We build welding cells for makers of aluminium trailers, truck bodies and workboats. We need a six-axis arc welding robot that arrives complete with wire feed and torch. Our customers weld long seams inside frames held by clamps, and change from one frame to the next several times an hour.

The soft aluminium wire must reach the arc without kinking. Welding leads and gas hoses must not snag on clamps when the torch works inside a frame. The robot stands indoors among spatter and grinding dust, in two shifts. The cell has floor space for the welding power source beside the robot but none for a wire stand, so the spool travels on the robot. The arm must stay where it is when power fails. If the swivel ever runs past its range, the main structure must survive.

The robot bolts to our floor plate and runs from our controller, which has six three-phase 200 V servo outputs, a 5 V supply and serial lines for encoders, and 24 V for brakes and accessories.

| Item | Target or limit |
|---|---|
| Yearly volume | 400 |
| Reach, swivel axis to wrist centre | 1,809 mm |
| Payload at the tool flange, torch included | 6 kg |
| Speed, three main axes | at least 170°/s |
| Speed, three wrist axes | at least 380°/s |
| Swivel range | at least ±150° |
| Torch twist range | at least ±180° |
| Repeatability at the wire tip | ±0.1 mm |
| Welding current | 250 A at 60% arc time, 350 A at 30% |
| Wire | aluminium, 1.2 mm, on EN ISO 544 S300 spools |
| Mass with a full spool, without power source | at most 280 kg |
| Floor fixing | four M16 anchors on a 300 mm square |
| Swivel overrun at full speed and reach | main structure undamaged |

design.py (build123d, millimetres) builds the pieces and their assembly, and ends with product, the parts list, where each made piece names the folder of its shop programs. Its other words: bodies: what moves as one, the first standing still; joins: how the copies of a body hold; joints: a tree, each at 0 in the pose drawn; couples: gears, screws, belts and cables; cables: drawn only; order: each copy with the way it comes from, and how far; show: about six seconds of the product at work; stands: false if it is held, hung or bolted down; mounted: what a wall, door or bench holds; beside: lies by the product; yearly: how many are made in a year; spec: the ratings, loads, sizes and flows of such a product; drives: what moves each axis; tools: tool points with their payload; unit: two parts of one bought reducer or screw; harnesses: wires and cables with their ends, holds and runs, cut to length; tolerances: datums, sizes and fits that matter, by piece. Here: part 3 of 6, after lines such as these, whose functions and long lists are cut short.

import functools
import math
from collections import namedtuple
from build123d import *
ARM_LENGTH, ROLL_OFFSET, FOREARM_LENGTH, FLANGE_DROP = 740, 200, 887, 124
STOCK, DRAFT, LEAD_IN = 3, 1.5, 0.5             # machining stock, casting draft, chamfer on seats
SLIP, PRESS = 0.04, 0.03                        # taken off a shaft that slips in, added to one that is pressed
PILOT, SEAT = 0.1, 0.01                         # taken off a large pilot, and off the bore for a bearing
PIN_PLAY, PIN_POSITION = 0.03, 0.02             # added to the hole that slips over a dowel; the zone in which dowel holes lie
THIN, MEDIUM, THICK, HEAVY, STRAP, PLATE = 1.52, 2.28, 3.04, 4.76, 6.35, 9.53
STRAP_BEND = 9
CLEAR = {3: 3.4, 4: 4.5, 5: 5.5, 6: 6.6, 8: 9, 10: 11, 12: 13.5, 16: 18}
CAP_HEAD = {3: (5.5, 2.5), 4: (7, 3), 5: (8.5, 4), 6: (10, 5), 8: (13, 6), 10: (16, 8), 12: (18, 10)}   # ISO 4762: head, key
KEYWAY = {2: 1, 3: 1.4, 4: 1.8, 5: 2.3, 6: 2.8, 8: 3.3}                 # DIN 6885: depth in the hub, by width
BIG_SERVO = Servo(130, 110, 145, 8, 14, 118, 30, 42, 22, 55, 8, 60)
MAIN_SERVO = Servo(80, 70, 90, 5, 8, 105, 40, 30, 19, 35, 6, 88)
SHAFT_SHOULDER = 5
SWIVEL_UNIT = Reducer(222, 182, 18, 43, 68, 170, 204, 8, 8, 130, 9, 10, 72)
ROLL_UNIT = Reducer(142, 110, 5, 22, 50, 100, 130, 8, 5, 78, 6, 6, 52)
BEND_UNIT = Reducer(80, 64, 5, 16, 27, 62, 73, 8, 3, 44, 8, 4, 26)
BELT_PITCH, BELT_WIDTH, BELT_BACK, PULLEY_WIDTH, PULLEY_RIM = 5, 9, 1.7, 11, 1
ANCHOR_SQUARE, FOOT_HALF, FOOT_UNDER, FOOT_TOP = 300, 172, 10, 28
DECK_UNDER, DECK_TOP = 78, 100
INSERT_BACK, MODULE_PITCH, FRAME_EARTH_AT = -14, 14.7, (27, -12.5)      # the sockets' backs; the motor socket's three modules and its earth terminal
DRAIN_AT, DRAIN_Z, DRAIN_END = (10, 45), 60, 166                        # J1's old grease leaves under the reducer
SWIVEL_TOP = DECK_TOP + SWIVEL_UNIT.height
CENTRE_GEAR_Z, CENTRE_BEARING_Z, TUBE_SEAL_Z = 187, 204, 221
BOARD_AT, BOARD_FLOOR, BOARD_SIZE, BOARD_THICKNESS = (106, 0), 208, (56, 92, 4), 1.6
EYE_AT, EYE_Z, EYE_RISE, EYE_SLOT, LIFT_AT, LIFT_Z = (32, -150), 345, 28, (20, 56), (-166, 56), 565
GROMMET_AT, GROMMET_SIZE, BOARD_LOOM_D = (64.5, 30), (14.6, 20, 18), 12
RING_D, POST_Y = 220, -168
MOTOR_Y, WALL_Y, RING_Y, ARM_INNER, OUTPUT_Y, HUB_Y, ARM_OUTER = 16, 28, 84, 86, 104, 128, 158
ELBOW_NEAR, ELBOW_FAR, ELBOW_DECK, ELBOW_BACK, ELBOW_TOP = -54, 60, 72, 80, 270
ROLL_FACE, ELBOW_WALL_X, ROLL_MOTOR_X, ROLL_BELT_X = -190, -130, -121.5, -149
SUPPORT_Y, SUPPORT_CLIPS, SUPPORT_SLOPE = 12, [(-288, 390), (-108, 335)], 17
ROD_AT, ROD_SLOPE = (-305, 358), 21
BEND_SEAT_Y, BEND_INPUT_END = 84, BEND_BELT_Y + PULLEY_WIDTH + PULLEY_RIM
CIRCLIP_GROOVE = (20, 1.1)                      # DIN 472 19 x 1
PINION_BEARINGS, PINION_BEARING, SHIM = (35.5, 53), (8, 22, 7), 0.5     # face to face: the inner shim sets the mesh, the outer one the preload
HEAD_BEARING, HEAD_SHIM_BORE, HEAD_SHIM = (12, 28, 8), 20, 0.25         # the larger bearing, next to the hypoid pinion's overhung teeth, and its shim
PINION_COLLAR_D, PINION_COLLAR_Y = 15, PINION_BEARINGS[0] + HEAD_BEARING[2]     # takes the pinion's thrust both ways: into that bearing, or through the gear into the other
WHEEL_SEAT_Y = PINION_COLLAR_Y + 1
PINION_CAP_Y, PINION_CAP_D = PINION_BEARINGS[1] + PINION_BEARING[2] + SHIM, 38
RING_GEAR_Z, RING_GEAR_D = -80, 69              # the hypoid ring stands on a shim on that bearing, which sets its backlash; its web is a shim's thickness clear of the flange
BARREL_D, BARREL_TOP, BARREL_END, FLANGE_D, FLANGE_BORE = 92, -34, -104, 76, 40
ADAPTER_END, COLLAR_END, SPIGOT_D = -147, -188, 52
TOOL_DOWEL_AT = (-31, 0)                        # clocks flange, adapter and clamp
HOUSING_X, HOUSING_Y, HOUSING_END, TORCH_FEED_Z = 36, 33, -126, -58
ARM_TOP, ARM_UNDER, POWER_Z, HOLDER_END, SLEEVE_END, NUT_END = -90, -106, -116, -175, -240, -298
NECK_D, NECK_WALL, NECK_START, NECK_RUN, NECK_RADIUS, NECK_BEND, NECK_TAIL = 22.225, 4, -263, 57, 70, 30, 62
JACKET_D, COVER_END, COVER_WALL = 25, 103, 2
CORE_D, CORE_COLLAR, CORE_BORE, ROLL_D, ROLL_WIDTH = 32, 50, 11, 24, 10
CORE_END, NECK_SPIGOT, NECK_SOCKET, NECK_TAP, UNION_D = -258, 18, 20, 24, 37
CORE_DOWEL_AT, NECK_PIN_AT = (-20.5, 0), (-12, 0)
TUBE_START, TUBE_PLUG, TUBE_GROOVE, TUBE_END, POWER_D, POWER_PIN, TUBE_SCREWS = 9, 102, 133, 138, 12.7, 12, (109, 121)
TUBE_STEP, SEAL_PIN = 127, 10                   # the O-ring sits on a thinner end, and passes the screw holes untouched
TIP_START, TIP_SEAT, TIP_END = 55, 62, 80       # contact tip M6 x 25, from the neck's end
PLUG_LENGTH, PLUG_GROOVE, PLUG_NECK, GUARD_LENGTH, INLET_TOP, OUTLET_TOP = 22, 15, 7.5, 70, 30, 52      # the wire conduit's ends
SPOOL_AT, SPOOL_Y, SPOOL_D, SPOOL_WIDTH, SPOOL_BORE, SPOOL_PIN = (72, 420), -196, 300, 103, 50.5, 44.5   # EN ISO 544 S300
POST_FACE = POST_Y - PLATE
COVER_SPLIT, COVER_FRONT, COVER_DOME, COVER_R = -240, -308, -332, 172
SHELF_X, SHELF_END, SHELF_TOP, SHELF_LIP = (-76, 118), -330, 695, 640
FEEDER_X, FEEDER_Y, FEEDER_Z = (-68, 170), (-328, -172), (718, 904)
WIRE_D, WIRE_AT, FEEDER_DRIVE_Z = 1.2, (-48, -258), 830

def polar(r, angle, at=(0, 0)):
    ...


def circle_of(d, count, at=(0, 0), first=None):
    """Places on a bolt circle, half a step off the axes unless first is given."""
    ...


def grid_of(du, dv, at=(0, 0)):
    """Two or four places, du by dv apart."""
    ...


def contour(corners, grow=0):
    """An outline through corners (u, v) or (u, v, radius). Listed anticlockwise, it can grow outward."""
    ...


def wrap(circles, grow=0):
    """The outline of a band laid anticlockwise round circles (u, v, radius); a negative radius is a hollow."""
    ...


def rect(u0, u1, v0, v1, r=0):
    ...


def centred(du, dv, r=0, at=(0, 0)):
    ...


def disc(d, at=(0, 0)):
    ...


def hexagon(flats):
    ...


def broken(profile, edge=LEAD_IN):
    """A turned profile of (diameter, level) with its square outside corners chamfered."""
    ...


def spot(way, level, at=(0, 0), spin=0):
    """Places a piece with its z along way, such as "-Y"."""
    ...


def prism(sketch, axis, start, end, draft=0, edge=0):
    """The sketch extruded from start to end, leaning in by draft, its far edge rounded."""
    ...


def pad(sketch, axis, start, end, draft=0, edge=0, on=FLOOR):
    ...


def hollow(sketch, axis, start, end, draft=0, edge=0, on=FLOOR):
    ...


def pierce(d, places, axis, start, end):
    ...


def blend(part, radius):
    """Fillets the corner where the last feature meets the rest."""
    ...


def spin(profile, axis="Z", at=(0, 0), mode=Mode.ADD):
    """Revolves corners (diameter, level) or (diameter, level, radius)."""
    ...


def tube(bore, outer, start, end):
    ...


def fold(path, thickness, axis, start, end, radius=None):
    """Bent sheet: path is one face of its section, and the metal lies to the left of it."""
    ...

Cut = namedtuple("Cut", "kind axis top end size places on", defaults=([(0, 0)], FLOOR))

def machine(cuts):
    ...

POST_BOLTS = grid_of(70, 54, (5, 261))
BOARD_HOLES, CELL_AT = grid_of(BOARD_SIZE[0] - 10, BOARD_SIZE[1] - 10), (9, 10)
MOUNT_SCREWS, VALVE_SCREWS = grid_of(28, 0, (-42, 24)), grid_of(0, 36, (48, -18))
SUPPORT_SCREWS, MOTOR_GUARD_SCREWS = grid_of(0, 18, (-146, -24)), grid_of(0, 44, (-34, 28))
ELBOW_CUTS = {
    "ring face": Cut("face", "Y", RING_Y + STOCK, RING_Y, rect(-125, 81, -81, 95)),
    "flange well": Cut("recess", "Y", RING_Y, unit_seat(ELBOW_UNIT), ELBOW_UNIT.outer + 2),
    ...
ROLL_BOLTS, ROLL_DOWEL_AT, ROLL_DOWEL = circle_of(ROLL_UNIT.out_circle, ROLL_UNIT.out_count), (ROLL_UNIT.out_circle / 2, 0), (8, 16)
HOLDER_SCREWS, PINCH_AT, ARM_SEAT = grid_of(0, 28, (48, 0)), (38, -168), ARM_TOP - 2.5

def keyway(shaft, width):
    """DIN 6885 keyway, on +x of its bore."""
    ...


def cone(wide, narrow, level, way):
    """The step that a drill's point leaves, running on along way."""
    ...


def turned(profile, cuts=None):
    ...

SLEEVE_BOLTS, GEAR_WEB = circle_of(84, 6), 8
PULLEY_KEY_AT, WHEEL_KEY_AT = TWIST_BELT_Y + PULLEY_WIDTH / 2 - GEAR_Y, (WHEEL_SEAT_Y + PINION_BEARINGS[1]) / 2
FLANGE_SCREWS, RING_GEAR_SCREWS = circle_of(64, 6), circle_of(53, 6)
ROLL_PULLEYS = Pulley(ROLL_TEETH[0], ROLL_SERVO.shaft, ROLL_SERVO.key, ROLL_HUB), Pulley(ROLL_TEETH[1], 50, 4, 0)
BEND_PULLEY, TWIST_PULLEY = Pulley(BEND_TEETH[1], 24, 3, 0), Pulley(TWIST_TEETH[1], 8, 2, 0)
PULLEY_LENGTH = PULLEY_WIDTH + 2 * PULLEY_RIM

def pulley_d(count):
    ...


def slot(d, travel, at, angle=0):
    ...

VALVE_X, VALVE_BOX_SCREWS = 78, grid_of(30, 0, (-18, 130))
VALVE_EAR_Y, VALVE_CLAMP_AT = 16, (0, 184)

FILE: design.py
VALVE_BRACKET_CUTS = {"clamp screw": Cut("tap", "Y", VALVE_EAR_Y + HEAVY, VALVE_EAR_Y - 2, 6, [VALVE_CLAMP_AT])}


def make_valve_bracket():
    """Its ear carries the clamp that takes the torch cable's twist and pull, on J4's axis and short of the terminals"""
    x, z = VALVE_CLAMP_AT
    with BuildPart() as bracket:
        fold([(VALVE_X, 0), (VALVE_X, VALVE_EAR_Y + HEAVY), (x - 20, VALVE_EAR_Y + HEAVY)], HEAVY, "Z", 100, z + 30)
        add(prism(contour([(VALVE_X + 1, 108), (VALVE_X + 1, 144), (58, 144, 6), (x + 8, z + 14, 8), (x - 13, z + 14, 6), (x - 13, z - 14, 6), (x + 14, z - 20, 10),
                           (40, 108, 10)]), "Y", 0, 30), mode=Mode.INTERSECT)
        fold([(38, ELBOW_DECK), (VALVE_X, ELBOW_DECK), (VALVE_X, 144)], HEAVY, "Y", -46, 10)
        pierce(CLEAR[5], VALVE_SCREWS, "Z", ELBOW_DECK, ELBOW_DECK + HEAVY)
        pierce(CLEAR[5], VALVE_BOX_SCREWS, "X", VALVE_X - HEAVY, VALVE_X)
        machine(VALVE_BRACKET_CUTS)
    return bracket.part


CLIP_DROP = 15
CLIP_SCREWS = [polar(CLIP_DROP, -90 - SUPPORT_SLOPE, at) for at in SUPPORT_CLIPS]
ROD = Pos(ROD_AT[0], 0, ROD_AT[1]) * Rot(0, ROD_SLOPE - 90, 0)
ROD_D, ROD_SEAT, ROD_PATH = 6.35, 70, (150, 200, 12, 60)       # run, radius, angle, run
ROD_SOCKET = broken([(0, -30), (2 * SUPPORT_Y, -30), (2 * SUPPORT_Y, 40), (12, 105), (ROD_D + 0.03, 105), (ROD_D + 0.03, 69.5), (6.1, 69.5), *cone(6.1, 0, 68, -1)])


def make_conduit_support():
    """A leaning mast on the elbow that carries the wire conduit clear of the forearm."""
    with BuildPart() as support:
        fold([(-42, ELBOW_TOP), (SUPPORT_Y + STRAP, ELBOW_TOP), (SUPPORT_Y + STRAP, 420)], STRAP, "X", -360, -60, STRAP_BEND)
        add(prism(contour([(-162, 260), (-132, 260), (-132, 293, 6), (-72, 296, 8), (-96, 342, 8), (-168, 314, 20), (-280, 404, 8), (-338, 366, 8),
                           (-216, 291, 10), (-162, 291, 5)]), "Y", -60, 60), mode=Mode.INTERSECT)
        pierce(CLEAR[5], SUPPORT_SCREWS, "Z", ELBOW_TOP, ELBOW_TOP + STRAP)
        machine(SUPPORT_CUTS)
    return support.part


SUPPORT_CUTS = {"clip screws": Cut("tap", "Y", SUPPORT_Y + STRAP, SUPPORT_Y - 2, 5, CLIP_SCREWS)}


def make_rod_socket():
    return turned(ROD_SOCKET)


def bent_rod(d, wall, first, radius, angle, last):
    """Rod or tube that runs up z, then bends toward -x."""
    knee = first + radius * math.tan(math.radians(angle / 2))
    with BuildPart() as rod:
        with BuildLine(Plane.XZ):
            FilletPolyline((0, 0), (0, knee), polar(knee - first + last, 90 + angle, (0, knee)), radius=radius)
        with BuildSketch():
            Circle(d / 2)
            if wall:
                Circle(d / 2 - wall, mode=Mode.SUBTRACT)
        sweep()
    return rod.part


def make_support_rod():
    return bent_rod(ROD_D, 0, *ROD_PATH)


# ================================================================ spool and feeder
SPOOL = spot("-Y", POST_FACE, SPOOL_AT)         # z runs out along the spindle
SPOOL_BACK = POST_FACE - SPOOL_Y
SHELL_SCREWS, SINK_D = grid_of(0, 180, SPOOL_AT), 18
POST_OUTLINE = [(-45, 218, 8), (55, 218, 8), (110, 290, 20), (110, SHELF_TOP), (-20, SHELF_TOP), (-20, 350, 20), (-45, 310, 20)]
POST_CUTS = {"cover screws": Cut("tap", "Y", POST_FACE, POST_Y + 2, 5, SHELL_SCREWS)}
FEEDER_FEET, TIE_HOLES = grid_of(110, 110, (22, -250)), grid_of(0, 60, (98, 620))
SPINDLE = broken([(0, -32), (16, -32), (16, -5), (13, -5), (13, 0), (44.45, 0), (44.45, 8), (20 - 2 * SLIP, 8), (20 - 2 * SLIP, 100), (7.6, 100), (7.6, 104), (10, 104), (10, 120), (0, 120)], 1)
HUB_START, HUB_END, DRAG_SEAT = 10, 138, 78
SPOOL_HUB = broken([(20, HUB_START), (112, HUB_START), (112, SPOOL_BACK), (50, SPOOL_BACK), (50, 114), (45, 114), (45, 119), (48, 119), (48, HUB_END),
                    (38, HUB_END), (38, DRAG_SEAT), (20, DRAG_SEAT)])
HUB_CUTS = {"drive pin": Cut("ream", "Z", HUB_START, SPOOL_BACK + 1, 8, [(SPOOL_PIN, 0)])}
CAP_START = SPOOL_BACK + SPOOL_WIDTH
HUB_CAP = broken([(48, CAP_START), (100, CAP_START), (100, CAP_START + 8), (72, CAP_START + 24), (48, CAP_START + 24)], 1)


def make_spool_post():
    with BuildPart() as post:
        pad(contour(POST_OUTLINE), "Y", POST_Y, POST_FACE)
        for at in POST_BOLTS:
            spin([(0, POST_Y), (CLEAR[8], POST_Y), (CLEAR[8], POST_FACE + (SINK_D - CLEAR[8]) / 2), (SINK_D, POST_FACE), (0, POST_FACE)], "Y", at, Mode.SUBTRACT)
        pierce(16.5, [SPOOL_AT], "Y", POST_Y, POST_FACE)
        pierce(10, TIE_HOLES, "Y", POST_Y, POST_FACE)
        hollow(centred(*EYE_SLOT, 9, (EYE_AT[0], EYE_Z + EYE_RISE)), "Y", POST_Y, POST_FACE)      # the eye stands across the post, so that a hook can pass
        machine(POST_CUTS)
    return post.part

def make_feeder_shelf():
    with BuildPart() as shelf:
        fold([(SHELF_X[1], SHELF_LIP), (SHELF_X[1], SHELF_TOP), (SHELF_X[0], SHELF_TOP), (SHELF_X[0], SHELF_LIP)], HEAVY, "Y", POST_FACE, SHELF_END)
        pierce(CLEAR[6], FEEDER_FEET, "Z", SHELF_TOP, SHELF_TOP - HEAVY)
        pierce(12.5, [WIRE_AT], "Z", SHELF_TOP, SHELF_TOP - HEAVY)
    return shelf.part


def make_spindle():
    return turned(SPINDLE)


def make_spool_hub():
    return turned(SPOOL_HUB, HUB_CUTS)


def make_spool_nut():
    return turned(HUB_CAP)


SHELL_OUTLINE = [(0, 0, COVER_R), (-182, 154, 18), (-182, -20, 18)]
SHELL_WALL, SHELL_BRIM, SHELL_DRAFT, SHELL_CUSHION = 2, 7, 4, 1
LATCHES, DIMPLE_AT = [(-200, 36, 180), (*polar(COVER_R, -20), -20)], 3.5
CLIP_HOLES = [polar(DIMPLE_AT, turn, (x, z)) for x, z, turn in LATCHES]


def shell_form(end, grow=0):
    """One half of the spool cover as a solid, about the spool's axis, from the split to its end."""
    way = math.copysign(1, end - COVER_SPLIT)
    with BuildPart() as form:
        pad(wrap(SHELL_OUTLINE, grow), "Y", COVER_SPLIT, end + way * grow, SHELL_DRAFT, 8 + grow)
        if end == COVER_FRONT:
            pad(disc(140 + 1.2 * grow), "Y", end - grow, COVER_DOME - grow, 30, 8 + grow)
    return form.part


def shell(end, cuts):
    with BuildPart() as half:
        add(shell_form(end))
        pad(wrap(SHELL_OUTLINE, SHELL_BRIM), "Y", COVER_SPLIT, COVER_SPLIT + math.copysign(SHELL_WALL, end - COVER_SPLIT))
        add(shell_form(end, -SHELL_WALL), mode=Mode.SUBTRACT)
        machine(cuts)
    return half.part


SHELL_BACK_CUTS = {"spindle": Cut("drill", "Y", POST_FACE + 1, POST_FACE - 5, 46),
                   "screws": Cut("drill", "Y", POST_FACE + 1, POST_FACE - 5, CLEAR[6], grid_of(0, 180)),
                   "clips": Cut("drill", "Y", COVER_SPLIT - 1, COVER_SPLIT + 4, 2.5, CLIP_HOLES)}
SHELL_FRONT_CUTS = {"wire": Cut("drill", "Z", COVER_R + 1, COVER_R - 8, 12, [(WIRE_AT[0] - SPOOL_AT[0], WIRE_AT[1])]),
                    "clips": Cut("drill", "Y", COVER_SPLIT + 1, COVER_SPLIT - 4, 2.5, CLIP_HOLES)}


def make_spool_cover_back():
    return shell(POST_FACE, SHELL_BACK_CUTS)


def make_spool_cover_front():
    return shell(COVER_FRONT, SHELL_FRONT_CUTS)


DRIVE_BACK, DRIVE_SCREWS, DRIVE_MOTOR, MOTOR_SOCKET = 28, [(-18, 29), (18, -29)], 44, (100, 9, 6)
FEEDER = Pos(*WIRE_AT, FEEDER_DRIVE_Z)
INSULATOR_X, INSULATOR_THICK, DRIVE_AT = WIRE_AT[0] + DRIVE_BACK, 10, (WIRE_AT[1], FEEDER_DRIVE_Z)
BULKHEAD_X, INSULATOR_BACK = INSULATOR_X - HEAVY, INSULATOR_X + INSULATOR_THICK
INSULATOR_OUTLINE, INSULATOR_SCREWS = centred(76, 122, 4, DRIVE_AT), grid_of(36, 106, DRIVE_AT)
PANEL_SCREWS = [(x, z) for x in (FEEDER_X[0] + 14, FEEDER_X[1] - 14) for z in (FEEDER_Z[0] + 30, FEEDER_Z[1] - 30)]
PILLAR_AT, PILLAR_LENGTH = (121, 832), FEEDER_Y[1] - MEDIUM - FEEDER_Y[0] + 0.3
CONTROL_SCREWS, FEEDER_GLANDS = grid_of(30, 0, (22, -298)), [(-314, 748), (-314, 778)]
BULKHEAD_CUTS = {"insulator screws": Cut("tap", "X", INSULATOR_X, BULKHEAD_X - 2, 4, INSULATOR_SCREWS)}
INSULATOR_CUTS = {"motor way": Cut("pocket", "X", INSULATOR_X, INSULATOR_BACK + 1, centred(DRIVE_MOTOR + 2, DRIVE_MOTOR + 2, 7, DRIVE_AT)),
                  "drive screws": Cut("tap", "X", INSULATOR_X, INSULATOR_BACK + 2, 4, [(DRIVE_AT[0] + y, DRIVE_AT[1] + z) for y, z in DRIVE_SCREWS]),
                  "screws": Cut("drill", "X", INSULATOR_X, INSULATOR_BACK + 1, CLEAR[4], INSULATOR_SCREWS)}
LINER_HEAD = OUTLET_TOP - PLUG_LENGTH - 2
OUTLET = broken([(6, -16), (12, -16), (12, -5), (9.4, -5), (9.4, -2), (12.3, -2), (12.3, 0), (24, 0), (24, 20), (28, 20), (28, 42), (20, OUTLET_TOP), (10, OUTLET_TOP),
                 *cone(10, 6, LINER_HEAD, -1)])
OUTLET_CUTS = {"conduit screw": Cut("tap", "Y", 14, 2, 4, [(0, OUTLET_TOP - PLUG_GROOVE)])}


def make_feeder_case():
    (near, far), (low, high) = FEEDER_Y, FEEDER_Z
    with BuildPart() as case:
        fold([(near, low), (far, low), (far, high), (near, high)], MEDIUM, "X", *FEEDER_X)
        pierce(CLEAR[6], FEEDER_FEET, "Z", low, low + MEDIUM)
        pierce(CLEAR[4], CONTROL_SCREWS, "Z", low, low + MEDIUM)
        pierce(12.5, [WIRE_AT], "Z", low, high)
        pierce(5.4, PANEL_SCREWS, "Y", far, far - MEDIUM)
        pierce(CLEAR[4], [PILLAR_AT], "Y", far, far - MEDIUM)
    return case.part


def make_feeder_bulkhead():
    """Carries the drive's insulator, and stays 6 clear of the live drive"""
    with BuildPart() as wall:
        pad(rect(FEEDER_Y[0], FEEDER_Y[1] - MEDIUM, FEEDER_Z[0] + MEDIUM, FEEDER_Z[1] - MEDIUM, 4), "X", BULKHEAD_X, BULKHEAD_X + HEAVY)
        hollow(centred(66, 88, 10, DRIVE_AT), "X", BULKHEAD_X, BULKHEAD_X + HEAVY)
        machine(BULKHEAD_CUTS)
    return wall.part


def make_drive_insulator():
    """Keeps the assist drive, which the welding wire makes live, off the case"""
    with BuildPart() as plate:
        pad(INSULATOR_OUTLINE, "X", INSULATOR_X, INSULATOR_BACK)
        machine(INSULATOR_CUTS)
    return plate.part


def feeder_wrapper(end, side_to, glands=()):
    """Wraps one end of the feeder case: a side, the end, and a lip that is screwed to the back."""
    way = math.copysign(1, end - side_to)
    path = [(side_to, FEEDER_Y[0] - 0.3), (end + 2 * way, FEEDER_Y[0] - 0.3), (end + 2 * way, FEEDER_Y[1]), (end - 26 * way, FEEDER_Y[1])]
    with BuildPart() as wrapper:
        fold(path if way < 0 else path[::-1], THIN, "Z", *FEEDER_Z)
        pierce(CLEAR[5], [at for at in PANEL_SCREWS if abs(at[0] - end) < 20], "Y", FEEDER_Y[1], FEEDER_Y[1] + THIN)
        if glands:
            pierce(16.5, glands, "X", end, end + 5)
            pierce(CLEAR[5], [PILLAR_AT], "Y", FEEDER_Y[0], FEEDER_Y[0] - 5)
    return wrapper.part


def make_feeder_door():
    """Comes off with two screws, and has no hinge"""
    return feeder_wrapper(FEEDER_X[0], -14)


def make_feeder_panel():
    return feeder_wrapper(FEEDER_X[1], 62, FEEDER_GLANDS)


def make_wire_outlet():
    return turned(OUTLET, OUTLET_CUTS)


# ================================================================ torch
ADAPTER = broken([(36, COLLAR_END), (SPIGOT_D - SLIP, COLLAR_END), (SPIGOT_D - SLIP, ADAPTER_END), (FLANGE_D, ADAPTER_END), (FLANGE_D, -FLANGE_DROP),
                  (50 - SLIP, -FLANGE_DROP), (50 - SLIP, 2.5 - FLANGE_DROP), (36, 2.5 - FLANGE_DROP)])
COUPLING_SCREW_Z = -136
ADAPTER_CUTS = {"heads": Cut("recess", "Z", ADAPTER_END, ADAPTER_END + 9, 8, FLANGE_SCREWS),
                "screws": Cut("drill", "Z", -FLANGE_DROP, ADAPTER_END + 8, CLEAR[4], FLANGE_SCREWS),
                "dowel": Cut("ream", "Z", -FLANGE_DROP, ADAPTER_END - 1, 4, [TOOL_DOWEL_AT]),
                "coupling screw": Cut("tap", "X", FLANGE_D / 2, 15, 6, [(0, COUPLING_SCREW_Z)])}
HOLDER_OUTLINE, HOLDER_BACK, SLEEVE_SCREWS = rect(-31, 31, HOLDER_END, ARM_UNDER, 2), 60, [(0, -140), (0, -162)]
HOLDER_SEAT, HEAD_SCREWS, MOTOR_COVER_SCREWS = HOLDER_BACK - 6, grid_of(48, 0, (0, POWER_Z)), grid_of(44, 0, (0, -9))
HOLDER_CUTS = {"tube way": Cut("drill", "X", HOLDER_BACK, HOUSING_X - 1, 16, [(0, POWER_Z)]),
               "heads": Cut("recess", "X", HOLDER_BACK, HOLDER_SEAT, 11, SLEEVE_SCREWS + HEAD_SCREWS),
               "housing screws": Cut("drill", "X", HOLDER_SEAT, HOUSING_X - 1, CLEAR[5], HEAD_SCREWS),
               "sleeve screws": Cut("drill", "X", HOLDER_SEAT, HOUSING_X - 1, CLEAR[6], SLEEVE_SCREWS),
               "arm screws": Cut("tap", "Z", ARM_UNDER, ARM_UNDER - 17, 6, HOLDER_SCREWS)}
LID_X, TORCH_LID_SCREWS, CORE_TOP = 3 - HOUSING_X, [(y, z) for y in (-24, 24) for z in (-8, -114)], -104
BAND_Y = HOUSING_Y + 3                          # a lip at the top, and a band level with the clamp's arm
HOUSING_SIDE = [(HOUSING_Y, HOUSING_END, 8), (HOUSING_Y, ARM_UNDER - 5, 11), (BAND_Y, ARM_UNDER, 2), (BAND_Y, ARM_TOP, 2), (HOUSING_Y, ARM_TOP + 5, 11),
                (HOUSING_Y, -16, 11), (BAND_Y, -11, 2), (BAND_Y, 0, 5)]
HOUSING_OUTLINE = HOUSING_SIDE + [(-y, z, r) for y, z, r in HOUSING_SIDE[::-1]]
TORCH_LID_CUTS = {"label field": Cut("pocket", "X", -HOUSING_X, 0.5 - HOUSING_X, centred(48, 36, 4, (0, -36))),
                  "seam": Cut("keyseat", "X", -HOUSING_X, 0.6 - HOUSING_X, wrap([(-30, -66, 1), (30, -66, 1)]))}
HOUSING_CUTS = {
    "drive room": Cut("pocket", "X", LID_X, DRIVE_BACK, centred(57, 82, 7, (0, TORCH_FEED_Z))),
    "motor way": Cut("pocket", "X", HOUSING_X, DRIVE_BACK - 1, centred(DRIVE_MOTOR + 2, DRIVE_MOTOR + 2, 7, (0, TORCH_FEED_Z))),
    "drive screws": Cut("tap", "X", HOUSING_X, DRIVE_BACK - 2, 4, [(y, TORCH_FEED_Z + z) for y, z in DRIVE_SCREWS]),
    "lid screws": Cut("tap", "X", LID_X, LID_X + 11, 3, TORCH_LID_SCREWS),
    "core seat": Cut("bore", "Z", HOUSING_END, CORE_TOP, CORE_COLLAR),
    "wire way": Cut("drill", "Z", CORE_TOP, CORE_TOP + 6, 4),
    "inlet": Cut("tap", "Z", 0, -21, 12),
    "tube way": Cut("pocket", "Z", HOUSING_END, POWER_Z + 8, rect(14, HOUSING_X + 8, -8, 8, 5)),
    "holder screws": Cut("tap", "X", HOUSING_X, HOUSING_X - 14, 5, HEAD_SCREWS),
    "cover screws": Cut("tap", "X", HOUSING_X, HOUSING_X - 12, 4, MOTOR_COVER_SCREWS),
}
INLET = broken([(3, -16), (12, -16), (12, -4), (9.4, -4), (9.4, 0), (24, 0), (24, 20), (20, INLET_TOP), (10, INLET_TOP), *cone(10, 3, INLET_TOP - PLUG_LENGTH - 0.5, -1)])
INLET_CUTS = {"conduit screw": Cut("tap", "Y", 12, 2, 4, [(0, INLET_TOP - PLUG_GROOVE)])}
TORCH_CORE = broken([(CORE_BORE, CORE_TOP), (CORE_COLLAR - SLIP, CORE_TOP), (CORE_COLLAR - SLIP, HOUSING_END), (CORE_D, HOUSING_END), (CORE_D, SLEEVE_END + 2),
                     (CORE_D - 2.3, SLEEVE_END + 2), (CORE_D - 2.3, SLEEVE_END - 2), (CORE_D, SLEEVE_END - 2), (CORE_D, CORE_END),
                     (NECK_SPIGOT, CORE_END), (NECK_SPIGOT, CORE_END + NECK_SOCKET + 1), (17, CORE_END + NECK_SOCKET + 1), *cone(17, CORE_BORE, -150, 1)])
CORE_CUTS = {"tube seat": Cut("recess", "X", CORE_COLLAR / 2, TUBE_START, POWER_D + 0.1, [(0, POWER_Z)]),
             "gas way": Cut("drill", "X", TUBE_START, 3, 5, [(0, POWER_Z)]),
             "dowel": Cut("ream", "Z", CORE_TOP, HOUSING_END - 1, 4, [CORE_DOWEL_AT]),
             "neck pin": Cut("ream", "Z", CORE_END, CORE_END + 6, 3, [NECK_PIN_AT])}
TORCH_SLEEVE = broken([(CORE_D + SLIP, HOUSING_END), (76, HOUSING_END), (76, HOLDER_END), (68, HOLDER_END - 12), (62, SLEEVE_END), (CORE_D + SLIP, SLEEVE_END)], 1)
SLEEVE_FLATS = contour(circle_of(2 * HOUSING_X / math.cos(math.pi / 8), 8))
SLEEVE_CUTS = {"screws": Cut("tap", "X", HOUSING_X, HOUSING_X - 14, 6, SLEEVE_SCREWS),
               "dowel": Cut("ream", "Z", HOUSING_END, HOUSING_END - 14, 4, [CORE_DOWEL_AT])}
# The neck plugs into the core, clocked by a pin. The union nut draws its collar onto the core's end, and that face carries the current
NECK_GROOVE, UNION_END = CORE_END + 12, NECK_START - 5
NECK_PLUG = broken([(CORE_BORE, CORE_END + NECK_SOCKET), (NECK_SPIGOT - SLIP, CORE_END + NECK_SOCKET), (NECK_SPIGOT - SLIP, NECK_GROOVE + 1), (15.6, NECK_GROOVE + 1),
                    (15.6, NECK_GROOVE - 1), (NECK_SPIGOT - SLIP, NECK_GROOVE - 1), (NECK_SPIGOT - SLIP, CORE_END), (30, CORE_END), (30, NECK_START), (26, NECK_START),
                    (26, NECK_START - NECK_SOCKET), (22.3, NECK_START - NECK_SOCKET), (22.3, NECK_START), (CORE_BORE, NECK_START)])
NECK_PLUG_CUTS = {"pin hole": Cut("ream", "Z", CORE_END, CORE_END - 3, 3 + PIN_PLAY, [NECK_PIN_AT])}
NECK_NUT = broken([(CORE_D, SLEEVE_END - 2), (UNION_D + 0.08, SLEEVE_END - 2), (UNION_D + 0.08, UNION_END), (26.3, UNION_END), (26.3, NECK_START),
                   (CORE_D - 1.5, NECK_START), (CORE_D - 1.5, CORE_END - 2), (CORE_D, CORE_END - 2)])
NUT_GRIP = broken([(UNION_D, SLEEVE_END - 0.5), (52, SLEEVE_END - 0.5), (52, NUT_END + 4), (46, NUT_END), (JACKET_D + 1, NUT_END), (JACKET_D + 1, NUT_END + 4),
                   (UNION_D - 2, NUT_END + 4), (UNION_D - 2, UNION_END), (UNION_D, UNION_END)], 1)
GRIP_CUTS = {"flutes": Cut("recess", "Z", NUT_END, NUT_END + 36, 16, circle_of(65, 10))}
# Brazed into the core. Two screws clamp its other end in the cable's coupling, and an O-ring beyond them keeps the gas in
POWER_TUBE = broken([(5, TUBE_START), (POWER_D, TUBE_START), (POWER_D, TUBE_PLUG), (POWER_PIN - SLIP, TUBE_PLUG), (POWER_PIN - SLIP, TUBE_STEP), (SEAL_PIN - SLIP, TUBE_STEP),
                     (SEAL_PIN - SLIP, TUBE_GROOVE - 1), (7.6, TUBE_GROOVE - 1), (7.6, TUBE_GROOVE + 1), (SEAL_PIN - SLIP, TUBE_GROOVE + 1), (SEAL_PIN - SLIP, TUBE_END), (5, TUBE_END)])
NECK = Pos(0, 0, NECK_START) * Rot(0, 180, 0)
NECK_TIP = NECK * Pos(-NECK_RADIUS, 0, NECK_RUN) * Rot(0, -NECK_BEND, 0) * Pos(NECK_RADIUS, 0, NECK_TAIL)
DIFFUSER = broken([(8.5, -20), (16, -20), (16, -4), (13, -4), (13, 0), (22, 0), (22, 6), (14.4, 6), (14.4, 9), (16, 9), (16, 26), (12, 26), (12, TIP_SEAT),
                   (6, TIP_SEAT), (6, TIP_START - 2), (5, TIP_START - 2), *cone(8.5, 5, 40, 1)[::-1]])
DIFFUSER_CUTS = {"gas ports": Cut("drill", "X", 6, -7, 2.5, [(0, 31)])}
CONTACT_TIP = broken([(1.5, TIP_START), (6, TIP_START), (6, TIP_SEAT - 2), (4.7, TIP_SEAT - 2), (4.7, TIP_SEAT), (9.525, TIP_SEAT), (9.525, 70), (5, TIP_END), (1.5, TIP_END)], 0.3)
NOZZLE = broken([(22, 9), (25, 9), (25, 60), (19, 84), (16, 84), *cone(20, 16, 62, 1)[::-1], (20, 31), (21, 31), (21, 28), (22, 28)], 0.3)


def make_torch_adapter():
    return turned(ADAPTER, ADAPTER_CUTS)


def make_torch_holder():
    with BuildPart() as holder:
        pad(HOLDER_OUTLINE, "X", HOUSING_X, HOLDER_BACK)
        machine(HOLDER_CUTS)
    return holder.part


def make_torch_housing():
    with BuildPart() as housing:
        pad(contour(HOUSING_OUTLINE), "X", LID_X, HOUSING_X)
        machine(HOUSING_CUTS)
    return housing.part


def make_torch_lid(cuts=TORCH_LID_CUTS):
    with BuildPart() as lid:
        pad(contour(HOUSING_OUTLINE), "X", -HOUSING_X, LID_X)
        pierce(CLEAR[3], TORCH_LID_SCREWS, "X", -HOUSING_X, LID_X)
        machine(cuts)
    return lid.part


def motor_cup(wall):
    side = DRIVE_MOTOR + 3.2 + 2 * wall
    return prism(centred(side, side, 7 + wall, (0, TORCH_FEED_Z)), "X", HOUSING_X, COVER_END - COVER_WALL + wall, 1, 1 + wall)


def make_motor_cover():
    """Insulates the live feed motor, and the tips of its screws."""
    with BuildPart() as cover:
        pad(rect(-30, 30, ARM_TOP + 0.5, -2, 5), "X", HOUSING_X, HOUSING_X + COVER_WALL)
        pad(rect(-27, 27, TORCH_FEED_Z - 25.9, TORCH_FEED_Z + 27, 10), "X", HOUSING_X + 1, HOUSING_X + 20, 1)
        blend(cover, 1)
        add(motor_cup(COVER_WALL))
        add(motor_cup(0), mode=Mode.SUBTRACT)
        hollow(centred(16, 11, 1, (MOTOR_SOCKET[1], TORCH_FEED_Z + MOTOR_SOCKET[2])), "X", COVER_END - COVER_WALL, COVER_END)
        pierce(CLEAR[4], MOTOR_COVER_SCREWS, "X", HOUSING_X, HOUSING_X + COVER_WALL)
    return cover.part


def make_wire_inlet():
    return turned(INLET, INLET_CUTS)


def make_torch_core():
    """Carries wire, gas and current to the neck"""
    return turned(TORCH_CORE, CORE_CUTS)


def make_torch_sleeve():
    with BuildPart() as sleeve:
        spin(TORCH_SLEEVE)
        add(prism(SLEEVE_FLATS, "Z", HOUSING_END, SLEEVE_END), mode=Mode.INTERSECT)
        machine(SLEEVE_CUTS)
    return sleeve.part


def make_neck_nut():
    return turned(NECK_NUT)


def make_nut_grip():
    return turned(NUT_GRIP, GRIP_CUTS)


def make_neck_plug():
    return turned(NECK_PLUG, NECK_PLUG_CUTS)


def make_power_tube():
    return turned(POWER_TUBE)


def make_torch_neck():
    with BuildPart() as neck:
        add(bent_rod(NECK_D, NECK_WALL, NECK_RUN, NECK_RADIUS, NECK_BEND, NECK_TAIL))
        hollow(disc(16), "Z", 0, -NECK_TAP, on=NECK.inverse() * NECK_TIP)
    return neck.part


def make_gas_diffuser():
    return turned(DIFFUSER, DIFFUSER_CUTS)


def make_contact_tip():
    return turned(CONTACT_TIP)


def make_gas_nozzle():
    return turned(NOZZLE)


# ================================================================ bought: servo motors (flange on z = 0, shaft up)
def servo_section(m):
    """The square body, with its corners relieved for the screws."""
    half, notch = m.side / 2, m.circle / 2 / math.sqrt(2) - CAP_HEAD[m.screw][0] / 2 - 1.5
    corner = [(half, notch - 3, 1), (notch, notch, notch / 4), (notch - 3, half, 1)]
    return contour([(u * c - v * s, u * s + v * c, r) for c, s in ((1, 0), (0, 1), (-1, 0), (0, -1)) for u, v, r in corner])


def servo_sockets(m):
    """Mouths of the socket for power and brake, and of the encoder socket."""
    return [(m.side * 0.6, way * m.side * 0.19, -m.socket) for way in (1, -1)]


def make_stator(m):
    with BuildPart() as stator:
        pad(centred(m.side, m.side, m.side / 16), "Z", 0, -m.flange)
        pad(servo_section(m), "Z", -m.flange, -m.body)
        spin(broken(tube(0, m.pilot - SLIP, -1, 3)))
        pad(centred(m.side * 0.75, m.side * 0.36, 2, (0, -m.socket)), "X", m.side / 2 - 1, m.side * 0.6, edge=1)
        for turn in (90, 180, 270):
            for v in (-0.1, 0.1):
                hollow(centred(m.side * 0.12, m.body * 0.6, 1, (v * m.side, -m.body * 0.55)), "X", m.side / 2, m.side * 0.48, on=Rot(0, 0, turn))
        spin([(0, 4), (m.shaft + 4.1, 4), (m.shaft + 4.1, -m.flange - 6), (m.side / 2 + 1, -m.flange - 6), (m.side / 2 + 1, 10 - m.body),
              (m.shaft + 0.1, 10 - m.body), (m.shaft + 0.1, -m.body), (0, -m.body)], mode=Mode.SUBTRACT)
        pierce(CLEAR[m.screw], circle_of(m.circle, 4), "Z", 0, -m.flange)
    return stator.part


def fitted_key(shaft, width, length, level):
    """The DIN 6885 key that a bought shaft comes with, on +x. Its flanks bear in the hub: h9 in JS9."""
    pad(slot(width, length - width, (0, level), 90), "X", shaft / 2 - 2, shaft / 2 + KEYWAY[width] - 0.3)


def make_rotor(m):
    """Shaft, magnet drum, brake disc and code disc."""
    brake, code = -m.body - m.brake / 2, -m.body - m.brake - 5
    with BuildPart() as rotor:
        spin([(0, m.reach), (m.shaft - 1, m.reach), (m.shaft, m.reach - 0.5), (m.shaft, SHAFT_SHOULDER), (m.shaft + 4, SHAFT_SHOULDER), (m.shaft + 4, -m.flange - 6.1),
              (m.side / 2, -m.flange - 6.1), (m.side / 2, 10.1 - m.body), (m.shaft, 10.1 - m.body), (m.shaft, brake + 2), (m.side * 0.5, brake + 2),
              (m.side * 0.5, brake - 2), (6, brake - 2), (6, code), (m.side * 0.45, code), (m.side * 0.45, code - 2), (0, code - 2)])
        fitted_key(m.shaft, m.key, m.reach - 12, m.reach / 2 + 3)
        if m.shaft >= MAIN_SERVO.shaft:
            hollow(disc(6), "Z", m.reach, m.reach - 16)
    return rotor.part


def make_brake(m):
    with BuildPart() as brake:
        pad(servo_section(m), "Z", -m.body, -m.body - m.brake)
        if m.side >= MAIN_SERVO.side:      # the heads of its tie screws, in their counterbores
            back = -m.body - m.brake
            for at in circle_of(m.side * 0.98, 4, first=27):
                hollow(disc(m.side / 14, at), "Z", back, back + 4)
                pad(disc(m.side / 18, at), "Z", back + 4, back + 0.5)
                hollow(Pos(at) * hexagon(m.side / 40), "Z", back, back + 3)
        hollow(disc(m.shaft + 2), "Z", -m.body, -m.body - m.brake)
        hollow(disc(m.side * 0.5 + 2), "Z", 2.3 - m.body - m.brake / 2, -2.3 - m.body - m.brake / 2)
    return brake.part


def make_encoder(m):
    top = -m.body - m.brake
    with BuildPart() as encoder:
        pad(disc(min(m.side * 0.9, 96)), "Z", top, top - m.encoder, 2, 4)
        if m is BIG_SERVO:
            pad(disc(110), "Z", top, top - 12, 2, 3)
            pad(rect(-24, 24, 30, m.side / 2, 4), "Z", top, top - m.encoder + 8, 2, 2)
        hollow(disc(m.side * 0.5), "Z", top, top - 10)
    return encoder.part


# ================================================================ bought: reducers (input end on z = 0, output face up)
def output_holes(unit):
    return {"output": Cut("tap", "Z", unit.height, unit.height - 2.4 * unit.out_screw, unit.out_screw, circle_of(unit.out_circle, unit.out_count))}


ROLL_DOWEL_HOLE = {"dowel": Cut("ream", "Z", ROLL_UNIT.height, ROLL_UNIT.height - ROLL_DOWEL[1] / 2 - 1, ROLL_DOWEL[0], [ROLL_DOWEL_AT])}


def race(unit, play):
    """The output's outside, with the main bearing as a collar."""
    low, high = unit.height * 0.3, unit.height * 0.6
    return [(unit.output - 10 + play, 1 - 10 * play), (unit.output - 10 + play, low - play), (unit.output - 4 + play, low - play),
            (unit.output - 4 + play, high + play), (unit.output - 10 + play, high + play)]


def make_unit_case(unit):
    with BuildPart() as case:
        spin(broken(tube(0, unit.spigot - PILOT, 0, unit.height - 6)))
        spin(broken(tube(0, unit.outer - SLIP, unit.seat, unit.top)))
        spin([(0, 0), *race(unit, 0.1), (unit.output - 9.9, unit.height), (0, unit.height)], mode=Mode.SUBTRACT)
        pierce(CLEAR[unit.screw], circle_of(unit.circle, unit.count), "Z", unit.seat, unit.top)
    return case.part


def make_unit_output(unit, dowel=None):
    with BuildPart() as output:
        spin([(unit.hole, 1), *race(unit, 0), (unit.output - 10, unit.height - 5.5), (unit.output - SLIP, unit.height - 5.5),
              (unit.output - SLIP, unit.height - 0.3), (unit.output - 1, unit.height), (unit.hole, unit.height),
              (unit.hole, 12.1), (unit.hole + 4.1, 12.1), (unit.hole + 4.1, 4.9), (unit.hole, 4.9)])
        machine(output_holes(unit))
        machine(dowel)
    return output.part


def journal(unit):
    """The input's outside within the reducer, with its bearing as a collar."""
    return [(unit.hole - 2, 5), (unit.hole + 4, 5), (unit.hole + 4, 12), (unit.hole - 2, 12)]


def make_input_gear(unit, m):
    start = MOTOR_Y + SHAFT_SHOULDER - OUTPUT_Y + unit.height
    with BuildPart() as gear:
        spin([(m.shaft + 1, start), (unit.hole - 2, start), *journal(unit), (unit.hole - 2, unit.height - 10), (0, unit.height - 10),
              (0, start + m.reach - 3), (m.shaft, start + m.reach - 3), (m.shaft, start + 0.5)])
        hollow(keyway(m.shaft, m.key), "Z", start, start + m.reach - 3)
    return gear.part


SLEEVE_SEAT = SWIVEL_TOP - CENTRE_GEAR_Z
SLEEVE_HOLES = {"gear": Cut("tap", "Z", SLEEVE_SEAT, SLEEVE_SEAT + 10, 5, SLEEVE_BOLTS)}


def make_input_sleeve():
    end = SWIVEL_TOP - CENTRE_BEARING_Z - 10
    with BuildPart() as sleeve:
        spin([(52, end), (59, end), (60, end + 0.5), (60, SLEEVE_SEAT), (98, SLEEVE_SEAT), (98, SLEEVE_SEAT + 10), (70, SLEEVE_SEAT + 10),
              *journal(SWIVEL_UNIT), (70, 40), (52, 40)])
        machine(SLEEVE_HOLES)
    return sleeve.part


def wave_generator(unit, p, start, inside):
    """The input of a strain wave unit, with a keyed seat and a shoulder for its pulley."""
    seat = start + PULLEY_LENGTH
    with BuildPart() as generator:
        spin([(p.bore - 1, start), (p.bore, start + 0.5), (p.bore, seat), (p.bore + 4, seat), (p.bore + 4, -1), (p.bore, -1), *journal(unit),
              (p.bore, unit.height - 2), *inside])
        fitted_key(p.bore, p.key, 10, start + PULLEY_LENGTH / 2)
    return generator.part


def make_roll_generator():
    start = ROLL_FACE + ROLL_UNIT.seat - ROLL_BELT_X - PULLEY_WIDTH - PULLEY_RIM
    return wave_generator(ROLL_UNIT, ROLL_PULLEYS[1], start, [(44, 48), (41, 45), (41, start + 3), (44, start)])


def make_bend_generator():
    start = BEND_SEAT_Y + BEND_UNIT.seat - BEND_INPUT_END
    return wave_generator(BEND_UNIT, BEND_PULLEY, start, [(13, 25), (13, start + 5), (16 - SEAT, start + 5), (16 - SEAT, start)])


RING_GEAR_HOLES = {"heads": Cut("recess", "Z", -69, -74, 6, RING_GEAR_SCREWS), "screws": Cut("recess", "Z", -74, RING_GEAR_Z, CLEAR[3], RING_GEAR_SCREWS)}


def make_hypoid_ring():
    skirt = BARREL_END + 8 + SHIM
    return turned([(46, -69), (59.5, -69), (60, -68), (RING_GEAR_D, -68), (RING_GEAR_D, -84), (65, -86), (65, skirt), (60.1, skirt), (60.1, RING_GEAR_Z), (46, RING_GEAR_Z)], RING_GEAR_HOLES)


def make_hypoid_pinion():
    """The head bearing goes on over the tips of its teeth, against the collar."""
    tips, seat, shank, end = HEAD_BEARING[0] - 0.2, HEAD_BEARING[0] + SEAT / 2, PINION_BEARING[0] + SEAT / 2, PINION_CAP_Y - 2 * SHIM
    with BuildPart() as pinion:
        spin([(0, 22), (10, 22), (tips, 32), (tips, PINION_BEARINGS[0] - LEAD_IN), (seat, PINION_BEARINGS[0]), (seat, PINION_COLLAR_Y), (PINION_COLLAR_D, PINION_COLLAR_Y),
              (PINION_COLLAR_D, WHEEL_SEAT_Y), (shank, WHEEL_SEAT_Y), (shank, end - 0.5), (7, end), (0, end)])
        add(Pos(0, 0, WHEEL_KEY_AT) * make_key(), mode=Mode.SUBTRACT)
    return pinion.part


def make_key():
    with BuildPart() as key:
        pad(slot(2, 6, (0, 0), 90), "X", 2.8, 4.8)
    return key.part


def make_belt(axis, level, *wheels):
    circles = [(*at, pulley_d(count) / 2) for at, count in wheels]
    with BuildPart() as belt:
        pad(wrap(circles, BELT_BACK), axis, level + 1, level + 1 + BELT_WIDTH)
        hollow(wrap(circles), axis, level, level + PULLEY_WIDTH)
    return belt.part


# ================================================================ bought: standard parts
def make_ring(bore, outer, width):
    """A washer, sleeve or bearing ring, standing on z = 0."""
    return turned(tube(bore, outer, 0, width))


def make_race(bore, outer, width, inner):
    """One ring of a thin bearing, with the rolling elements as a collar on the inner one."""
    middle, play = (bore + outer) / 2, 0 if inner else 0.04
    track = [(middle - 2 + play, 0), (middle - 2 + play, width / 4 - play), (middle + 2 + play, width / 4 - play), (middle + 2 + play, width * 0.75 + play),
             (middle - 2 + play, width * 0.75 + play), (middle - 2 + play, width)]
    return turned([(bore if inner else outer, 0), *track, (bore if inner else outer, width)])


def make_lip_seal(shaft, outer, width):
    return turned([(shaft + 1.5, 0), (outer, 0), (outer, width), (outer - 2, width), (outer - 2, 1.2), (shaft + 3, 1.2), (shaft + 1.6, width - 1), (shaft - 0.3, width - 1.4)])


def make_o_ring(bore, cord):
    with BuildPart() as ring:
        Torus((bore + cord) / 2, cord / 2)
    return ring.part


def make_circlip():
    """DIN 472, as it sits in its groove."""
    outer, lugs = CIRCLIP_GROOVE[0], [polar(7.7, angle) for angle in (-38, 38)]
    with BuildPart() as clip:
        pad(disc(outer), "Z", 0, -1)
        hollow(disc(outer - 3.5, (0.45, 0)), "Z", 0, -1)
        hollow(contour([(0, 0), polar(outer, -32), polar(outer, 32)]), "Z", 0, -1)
        for at in lugs:
            pad(disc(3.5, at), "Z", 0, -1)
        pierce(2, lugs, "Z", 0, -1)
    return clip.part


def make_grease_plug():
    with BuildPart() as plug:
        spin([(0, -8), (5, -8), (6, -7.5), (6, 0), (10, 0), (10, 3.5), (9, 4), (0, 4)])
        hollow(hexagon(4), "Z", 4, 1)
    return plug.part

def make_drain_elbow():
    drop = DRAIN_Z - DECK_UNDER
    with BuildPart() as elbow:
        spin([(0, 7), (6, 7), (6, 0), (11, 0), (11, drop - 6), (0, drop - 6)])
        pad(disc(10, (0, drop)), "Y", 0, 18)
        hollow(disc(3.5), "Z", 7, drop)
        spin([(0, -2), (4, -2), (4, 6), (6, 6), (6, 18), (0, 18)], "Y", (0, drop), Mode.SUBTRACT)
    return elbow.part


def make_drain_pipe():
    length = DRAIN_END - DRAIN_AT[1] - 6
    return turned([(6, 0), (10, 0), (10, -14), (6, -16), (6, -length), (4, -length), (4, -10), (6, -10)])


def make_board_grommet():
    """Split; the turret's lid presses it into its slot"""
    long, wide, high = GROMMET_SIZE
    with BuildPart() as grommet:
        pad(centred(wide + 0.4, high + 0.4), "X", -long / 2, long / 2)
        for x in (-long / 2 - 2, long / 2):
            pad(centred(wide + 5, high - 1, 2), "X", x, x + 2)
        pierce(BOARD_LOOM_D, [(0, 0)], "X", -long / 2, long / 2)
    return grommet.part


def make_clinch_nut():
    return turned([(4, -0.9), (5.4, -0.9), (5.4, 0), (7.9, 0), (7.9, 2), (4, 2)])


def make_screw(size):
    """A socket screw such as "M8x40", "M4x8 button" or "M8x20 sunk"."""
    d, length = (int(n) for n in size.split()[0][1:].split("x"))
    (head, key), style = CAP_HEAD[d], size.partition(" ")[2]
    crown = {"": [(d, 0), (head, 0), (head, 0.9 * d), (head - 0.2 * d, d)], "sunk": [(d, -0.62 * d), (2.24 * d, 0)],
             "button": [(d, 0), (1.9 * d, 0), (1.9 * d, 0.1 * d), (1.5 * d, 0.4 * d), (0.85 * d, 0.55 * d)]}[style]
    top = crown[-1][1]
    with BuildPart() as screw:
        spin([(0, -length), (0.8 * d, -length), (d, 0.1 * d - length), *crown, (0, top)])
        hollow(hexagon(key * 0.8 if style else key), "Z", top, top - (0.35 if style else 0.6) * d)
    return screw.part


def make_set_screw(d, length):
    with BuildPart() as screw:
        spin([(0, -length), (0.7 * d, -length), (d, 0.15 * d - length), (d, 0), (0, 0)])
        hollow(hexagon(d / 2), "Z", 0, -2)
    return screw.part


def make_nut(d, flats, height):
    with BuildPart() as nut:
        pad(hexagon(flats), "Z", 0, height)
        pierce(d, [(0, 0)], "Z", 0, height)
    return nut.part


def make_anchor_bolt():
    with BuildPart() as bolt:
        pad(hexagon(24), "Z", 0, 10)
        pad(disc(16), "Z", 0, -FOOT_TOP - 3)
    return bolt.part


def make_dowel(d, length):
    return turned(broken(tube(0, d, 0, length), 0.4))


def make_diamond_pin(d, length):
    """Its shank is pressed in. Its head bears on two lands only, which stand across the line to the pilot"""
    with BuildPart() as pin:
        add(make_dowel(d, length))
        add(make_dowel(d + PRESS, length / 2))
        for turn in (30, 150, 210, 330):
            hollow(rect(d * 3 / 8, d, -d, d), "Z", length / 2, length, on=Rot(0, 0, turn))
    return pin.part


def make_grooved_pin():
    with BuildPart() as pin:
        add(make_dowel(8, 28))
        for turn in (0, 120, 240):
            hollow(contour([(3.4, 0), (4.2, -0.5), (4.2, 0.5)]), "Z", 0, 14, on=Rot(0, 0, turn))
    return pin.part


def make_eye_bolt():
    with BuildPart() as bolt:
        spin([(0, -20), (12, -20), (12, 0), (30, 0), (30, 4), (16, 10), (0, 10)])
        with Locations(Location((0, 0, EYE_RISE), (90, 0, 0))):
            Torus(21, 6)
    return bolt.part


def make_shoulder_buffer(height):
    """One stands beyond each end of J2's range."""
    return turned([(CLEAR[6], 0), (40, 0), (40, 4), (36, height, 4), (12, height), (12, 6), (CLEAR[6], 6)])


def make_elbow_buffer():
    """The pad under the chin."""
    holes = ELBOW_CUTS["buffer screws"].places
    with BuildPart() as buffer:
        pad(centred(22, 64, 4), "Z", 0, 16, 3, 2)
        pierce(CLEAR[5], holes, "Z", 0, 6)
        pierce(10, holes, "Z", 6, 16)
    return buffer.part


# ================================================================ bought: clamps, sockets and fittings
CONDUIT_D, LOOM_D, WELD_LOOM_D, TURRET_LOOM_D, WRIST_LOOM_D, ASSIST_LOOM_D = 28, 18, 18, 14, 11, 6


def clamp_height(bore):
    return max(bore, WELD_LOOM_D) / 2 + 5


def clamp_bore(bore, side):
    """The middle of a twin clamp's bore: the arm harness lies at side -1, the welding leads at +1."""
    return side * ((bore if side < 0 else WELD_LOOM_D) / 2 + 6), 0, clamp_height(bore)


def make_twin_clamp(bore):
    """Two bores along y, with one screw between them."""
    with BuildPart() as clamp:
        pad(rect(-bore - 10, WELD_LOOM_D + 10, 0, 2 * clamp_height(bore), 3), "Y", -12, 12)
        for d, side in ((bore, -1), (WELD_LOOM_D, 1)):
            pierce(d, [clamp_bore(bore, side)[::2]], "Y", -12, 12)
        pierce(CLEAR[6], [(0, 0)], "Z", 0, 2 * clamp_height(bore))
    return clamp.part


def clip_bore(bore):
    return 0, -bore / 2 - 8, bore / 2 + 3.5


def make_loom_clip(bore):
    middle = clip_bore(bore)[1:]
    with BuildPart() as clip:
        pad(disc(bore + 5, middle), "X", -6, 6)
        pad(rect(middle[0], 6, 0, 3), "X", -6, 6)
        pierce(bore, [middle], "X", -6, 6)
        pierce(CLEAR[4], [(0, 0)], "Z", 0, 3)
    return clip.part


def make_conduit_clip():
    with BuildPart() as clip:
        pad(rect(-SUPPORT_Y, SUPPORT_Y, -CLIP_DROP - 7, 14, 4), "X", -22, 22)
        pad(rect(-3, 3, 10, 30, 2), "X", 6, 22)
        pierce(11, [(0, 0)], "X", -22, 22)
        pierce(CLEAR[5], [(0, -CLIP_DROP)], "Y", -SUPPORT_Y, SUPPORT_Y)
    return clip.part


def make_rod_clip():
    """Grips the end of the support rod; the wire conduit slides in its eye."""
    with BuildPart() as clip:
        pad(wrap([(0, 0, 5), (10, 0, 7)]), "Z", -4, 4)
        pierce(ROD_D, [(0, 0)], "Z", -4, 4)
        pierce(11, [(10, 0)], "Z", -4, 4)
    return clip.part


def make_sleeve_cuff():
    """Held in its hole by two barbs."""
    return turned([(47, -8), (49, -5), (48, -5), (48, -4), (49, -1.5), (48, -1.5), (48, 0), (57, 0), (57, 6, 1), (50, 6), (42, 0, 8), (42, -8)])


def coding_pins(side):
    """The motor connector has them on one side, the signal connector on the other."""
    return grid_of(57, 0, (0, side * 13.5))


def make_base_socket(side):
    """Size 10 B bulkhead housing with its insert, coding pins and locking lever."""
    with BuildPart() as socket:
        pad(centred(93, 43, 4), "Z", 0, 4)
        pad(centred(73, 43, 5), "Z", 4, 26)
        pad(centred(64, 34, 5), "Z", 0, INSERT_BACK)
        pad(centred(30, 50, 3), "Z", 12, 22)
        for y in (-24, 22):
            pad(wrap([(0, 17, 7), (2, 38, 5), (-53, 34, 5)]), "Y", y, y + 2)
        pad(disc(8, (-53, 34)), "Y", -22, 22)
        for at in coding_pins(side):
            pad(disc(4, at), "Z", 26, 36)
        pierce(CLEAR[4], grid_of(83, 32), "Z", 0, 4)
    return socket.part


def make_plug_hood(side):
    with BuildPart() as hood:
        pad(contour([(-36, 0), (36, 0), (36, 52, 6), (-22, 52, 8), (-36, 30, 8)]), "Y", -21, 21)
        spin([(0, 36), (25, 36), (25, 48), (20, 58), (0, 58)], "X", (0, 30))
        pierce(4.2, coding_pins(side), "Z", 0, 11)
    return hood.part


def make_weld_inlet():
    with BuildPart() as inlet:
        pad(wrap([(-22, 0, 6), (0, 0, 17), (22, 0, 6), (0, 0, 17)]), "Z", 0, 4)
        spin([(0, -24), (23.5, -24), (23.5, 2), (30, 2), (28, 24), (13, 24), (13, 4), (0, 4)])
        pierce(CLEAR[4], grid_of(44, 0), "Z", 0, 4)
    return inlet.part


def make_gas_inlet():
    with BuildPart() as inlet:
        pad(hexagon(17), "Z", 0, 6)
        pad(disc(12), "Z", -18, 20)
        pierce(4, [(0, 0)], "Z", -18, 20)
    return inlet.part


def make_gland():
    with BuildPart() as gland:
        pad(hexagon(20), "Z", 0, 5)
        spin([(0, -8), (16, -8), (16, 5), (19, 5), (19, 16), (12, 22), (0, 22)])
        pierce(ASSIST_LOOM_D, [(0, 0)], "Z", -8, 22)
    return gland.part


VALVE_BOX_HOLES = {"screws": Cut("tap", "X", VALVE_X, VALVE_X + 10, 5, VALVE_BOX_SCREWS)}


def make_valve_box():
    with BuildPart() as box:
        pad(contour([(VALVE_X, 114), (132, 114, 5), (154, 170, 5), (98, 210, 5), (VALVE_X, 210)]), "Y", -48, 12)
        machine(VALVE_BOX_HOLES)
    return box.part


def make_board_spacer():
    with BuildPart() as spacer:
        pad(hexagon(5.5), "Z", 0, 8)
        pad(disc(3), "Z", 0, -6)
        hollow(disc(3), "Z", 8, 2)
    return spacer.part


def make_encoder_board():
    """Shares 5 V and the back-up cell among the six encoders"""
    with BuildPart() as board:
        pad(centred(*BOARD_SIZE), "Z", 0, BOARD_THICKNESS)
        pierce(3.2, BOARD_HOLES, "Z", 0, BOARD_THICKNESS)
        pierce(2.6, [(CELL_AT[0] + 6, CELL_AT[1] - 2.75), (CELL_AT[0] - 6, CELL_AT[1] - 49.25)], "Z", 0, BOARD_THICKNESS)
    return board.part


# ================================================================ bought: wire feed
def make_feed_drive():
    """Gear case, motor and wire guides; the wire runs along z."""
    with BuildPart() as drive:
        pad(centred(54, 76, 8), "X", 8, DRIVE_BACK)
        pad(centred(DRIVE_MOTOR, DRIVE_MOTOR, 7), "X", DRIVE_BACK, 100, edge=3)
        for z in (-26, 26):
            pad(centred(12, 22, 2, (0, z)), "X", -6, 8)
        pad(wrap([(22, 18, 4), (14, 32, 4)]), "X", -2, 8)
        pierce(2, [(0, 0)], "Z", -40, 40)
        for at in grid_of(ROLL_D, 0):
            spin([(0, 8), (12.1, 8), (12.1, 13.9), (ROLL_D + 2.5, 13.9), (ROLL_D + 2.5, 22.1), (0, 22.1)], "X", at, Mode.SUBTRACT)
        pierce(CLEAR[4], DRIVE_SCREWS, "X", 8, DRIVE_BACK)
    return drive.part
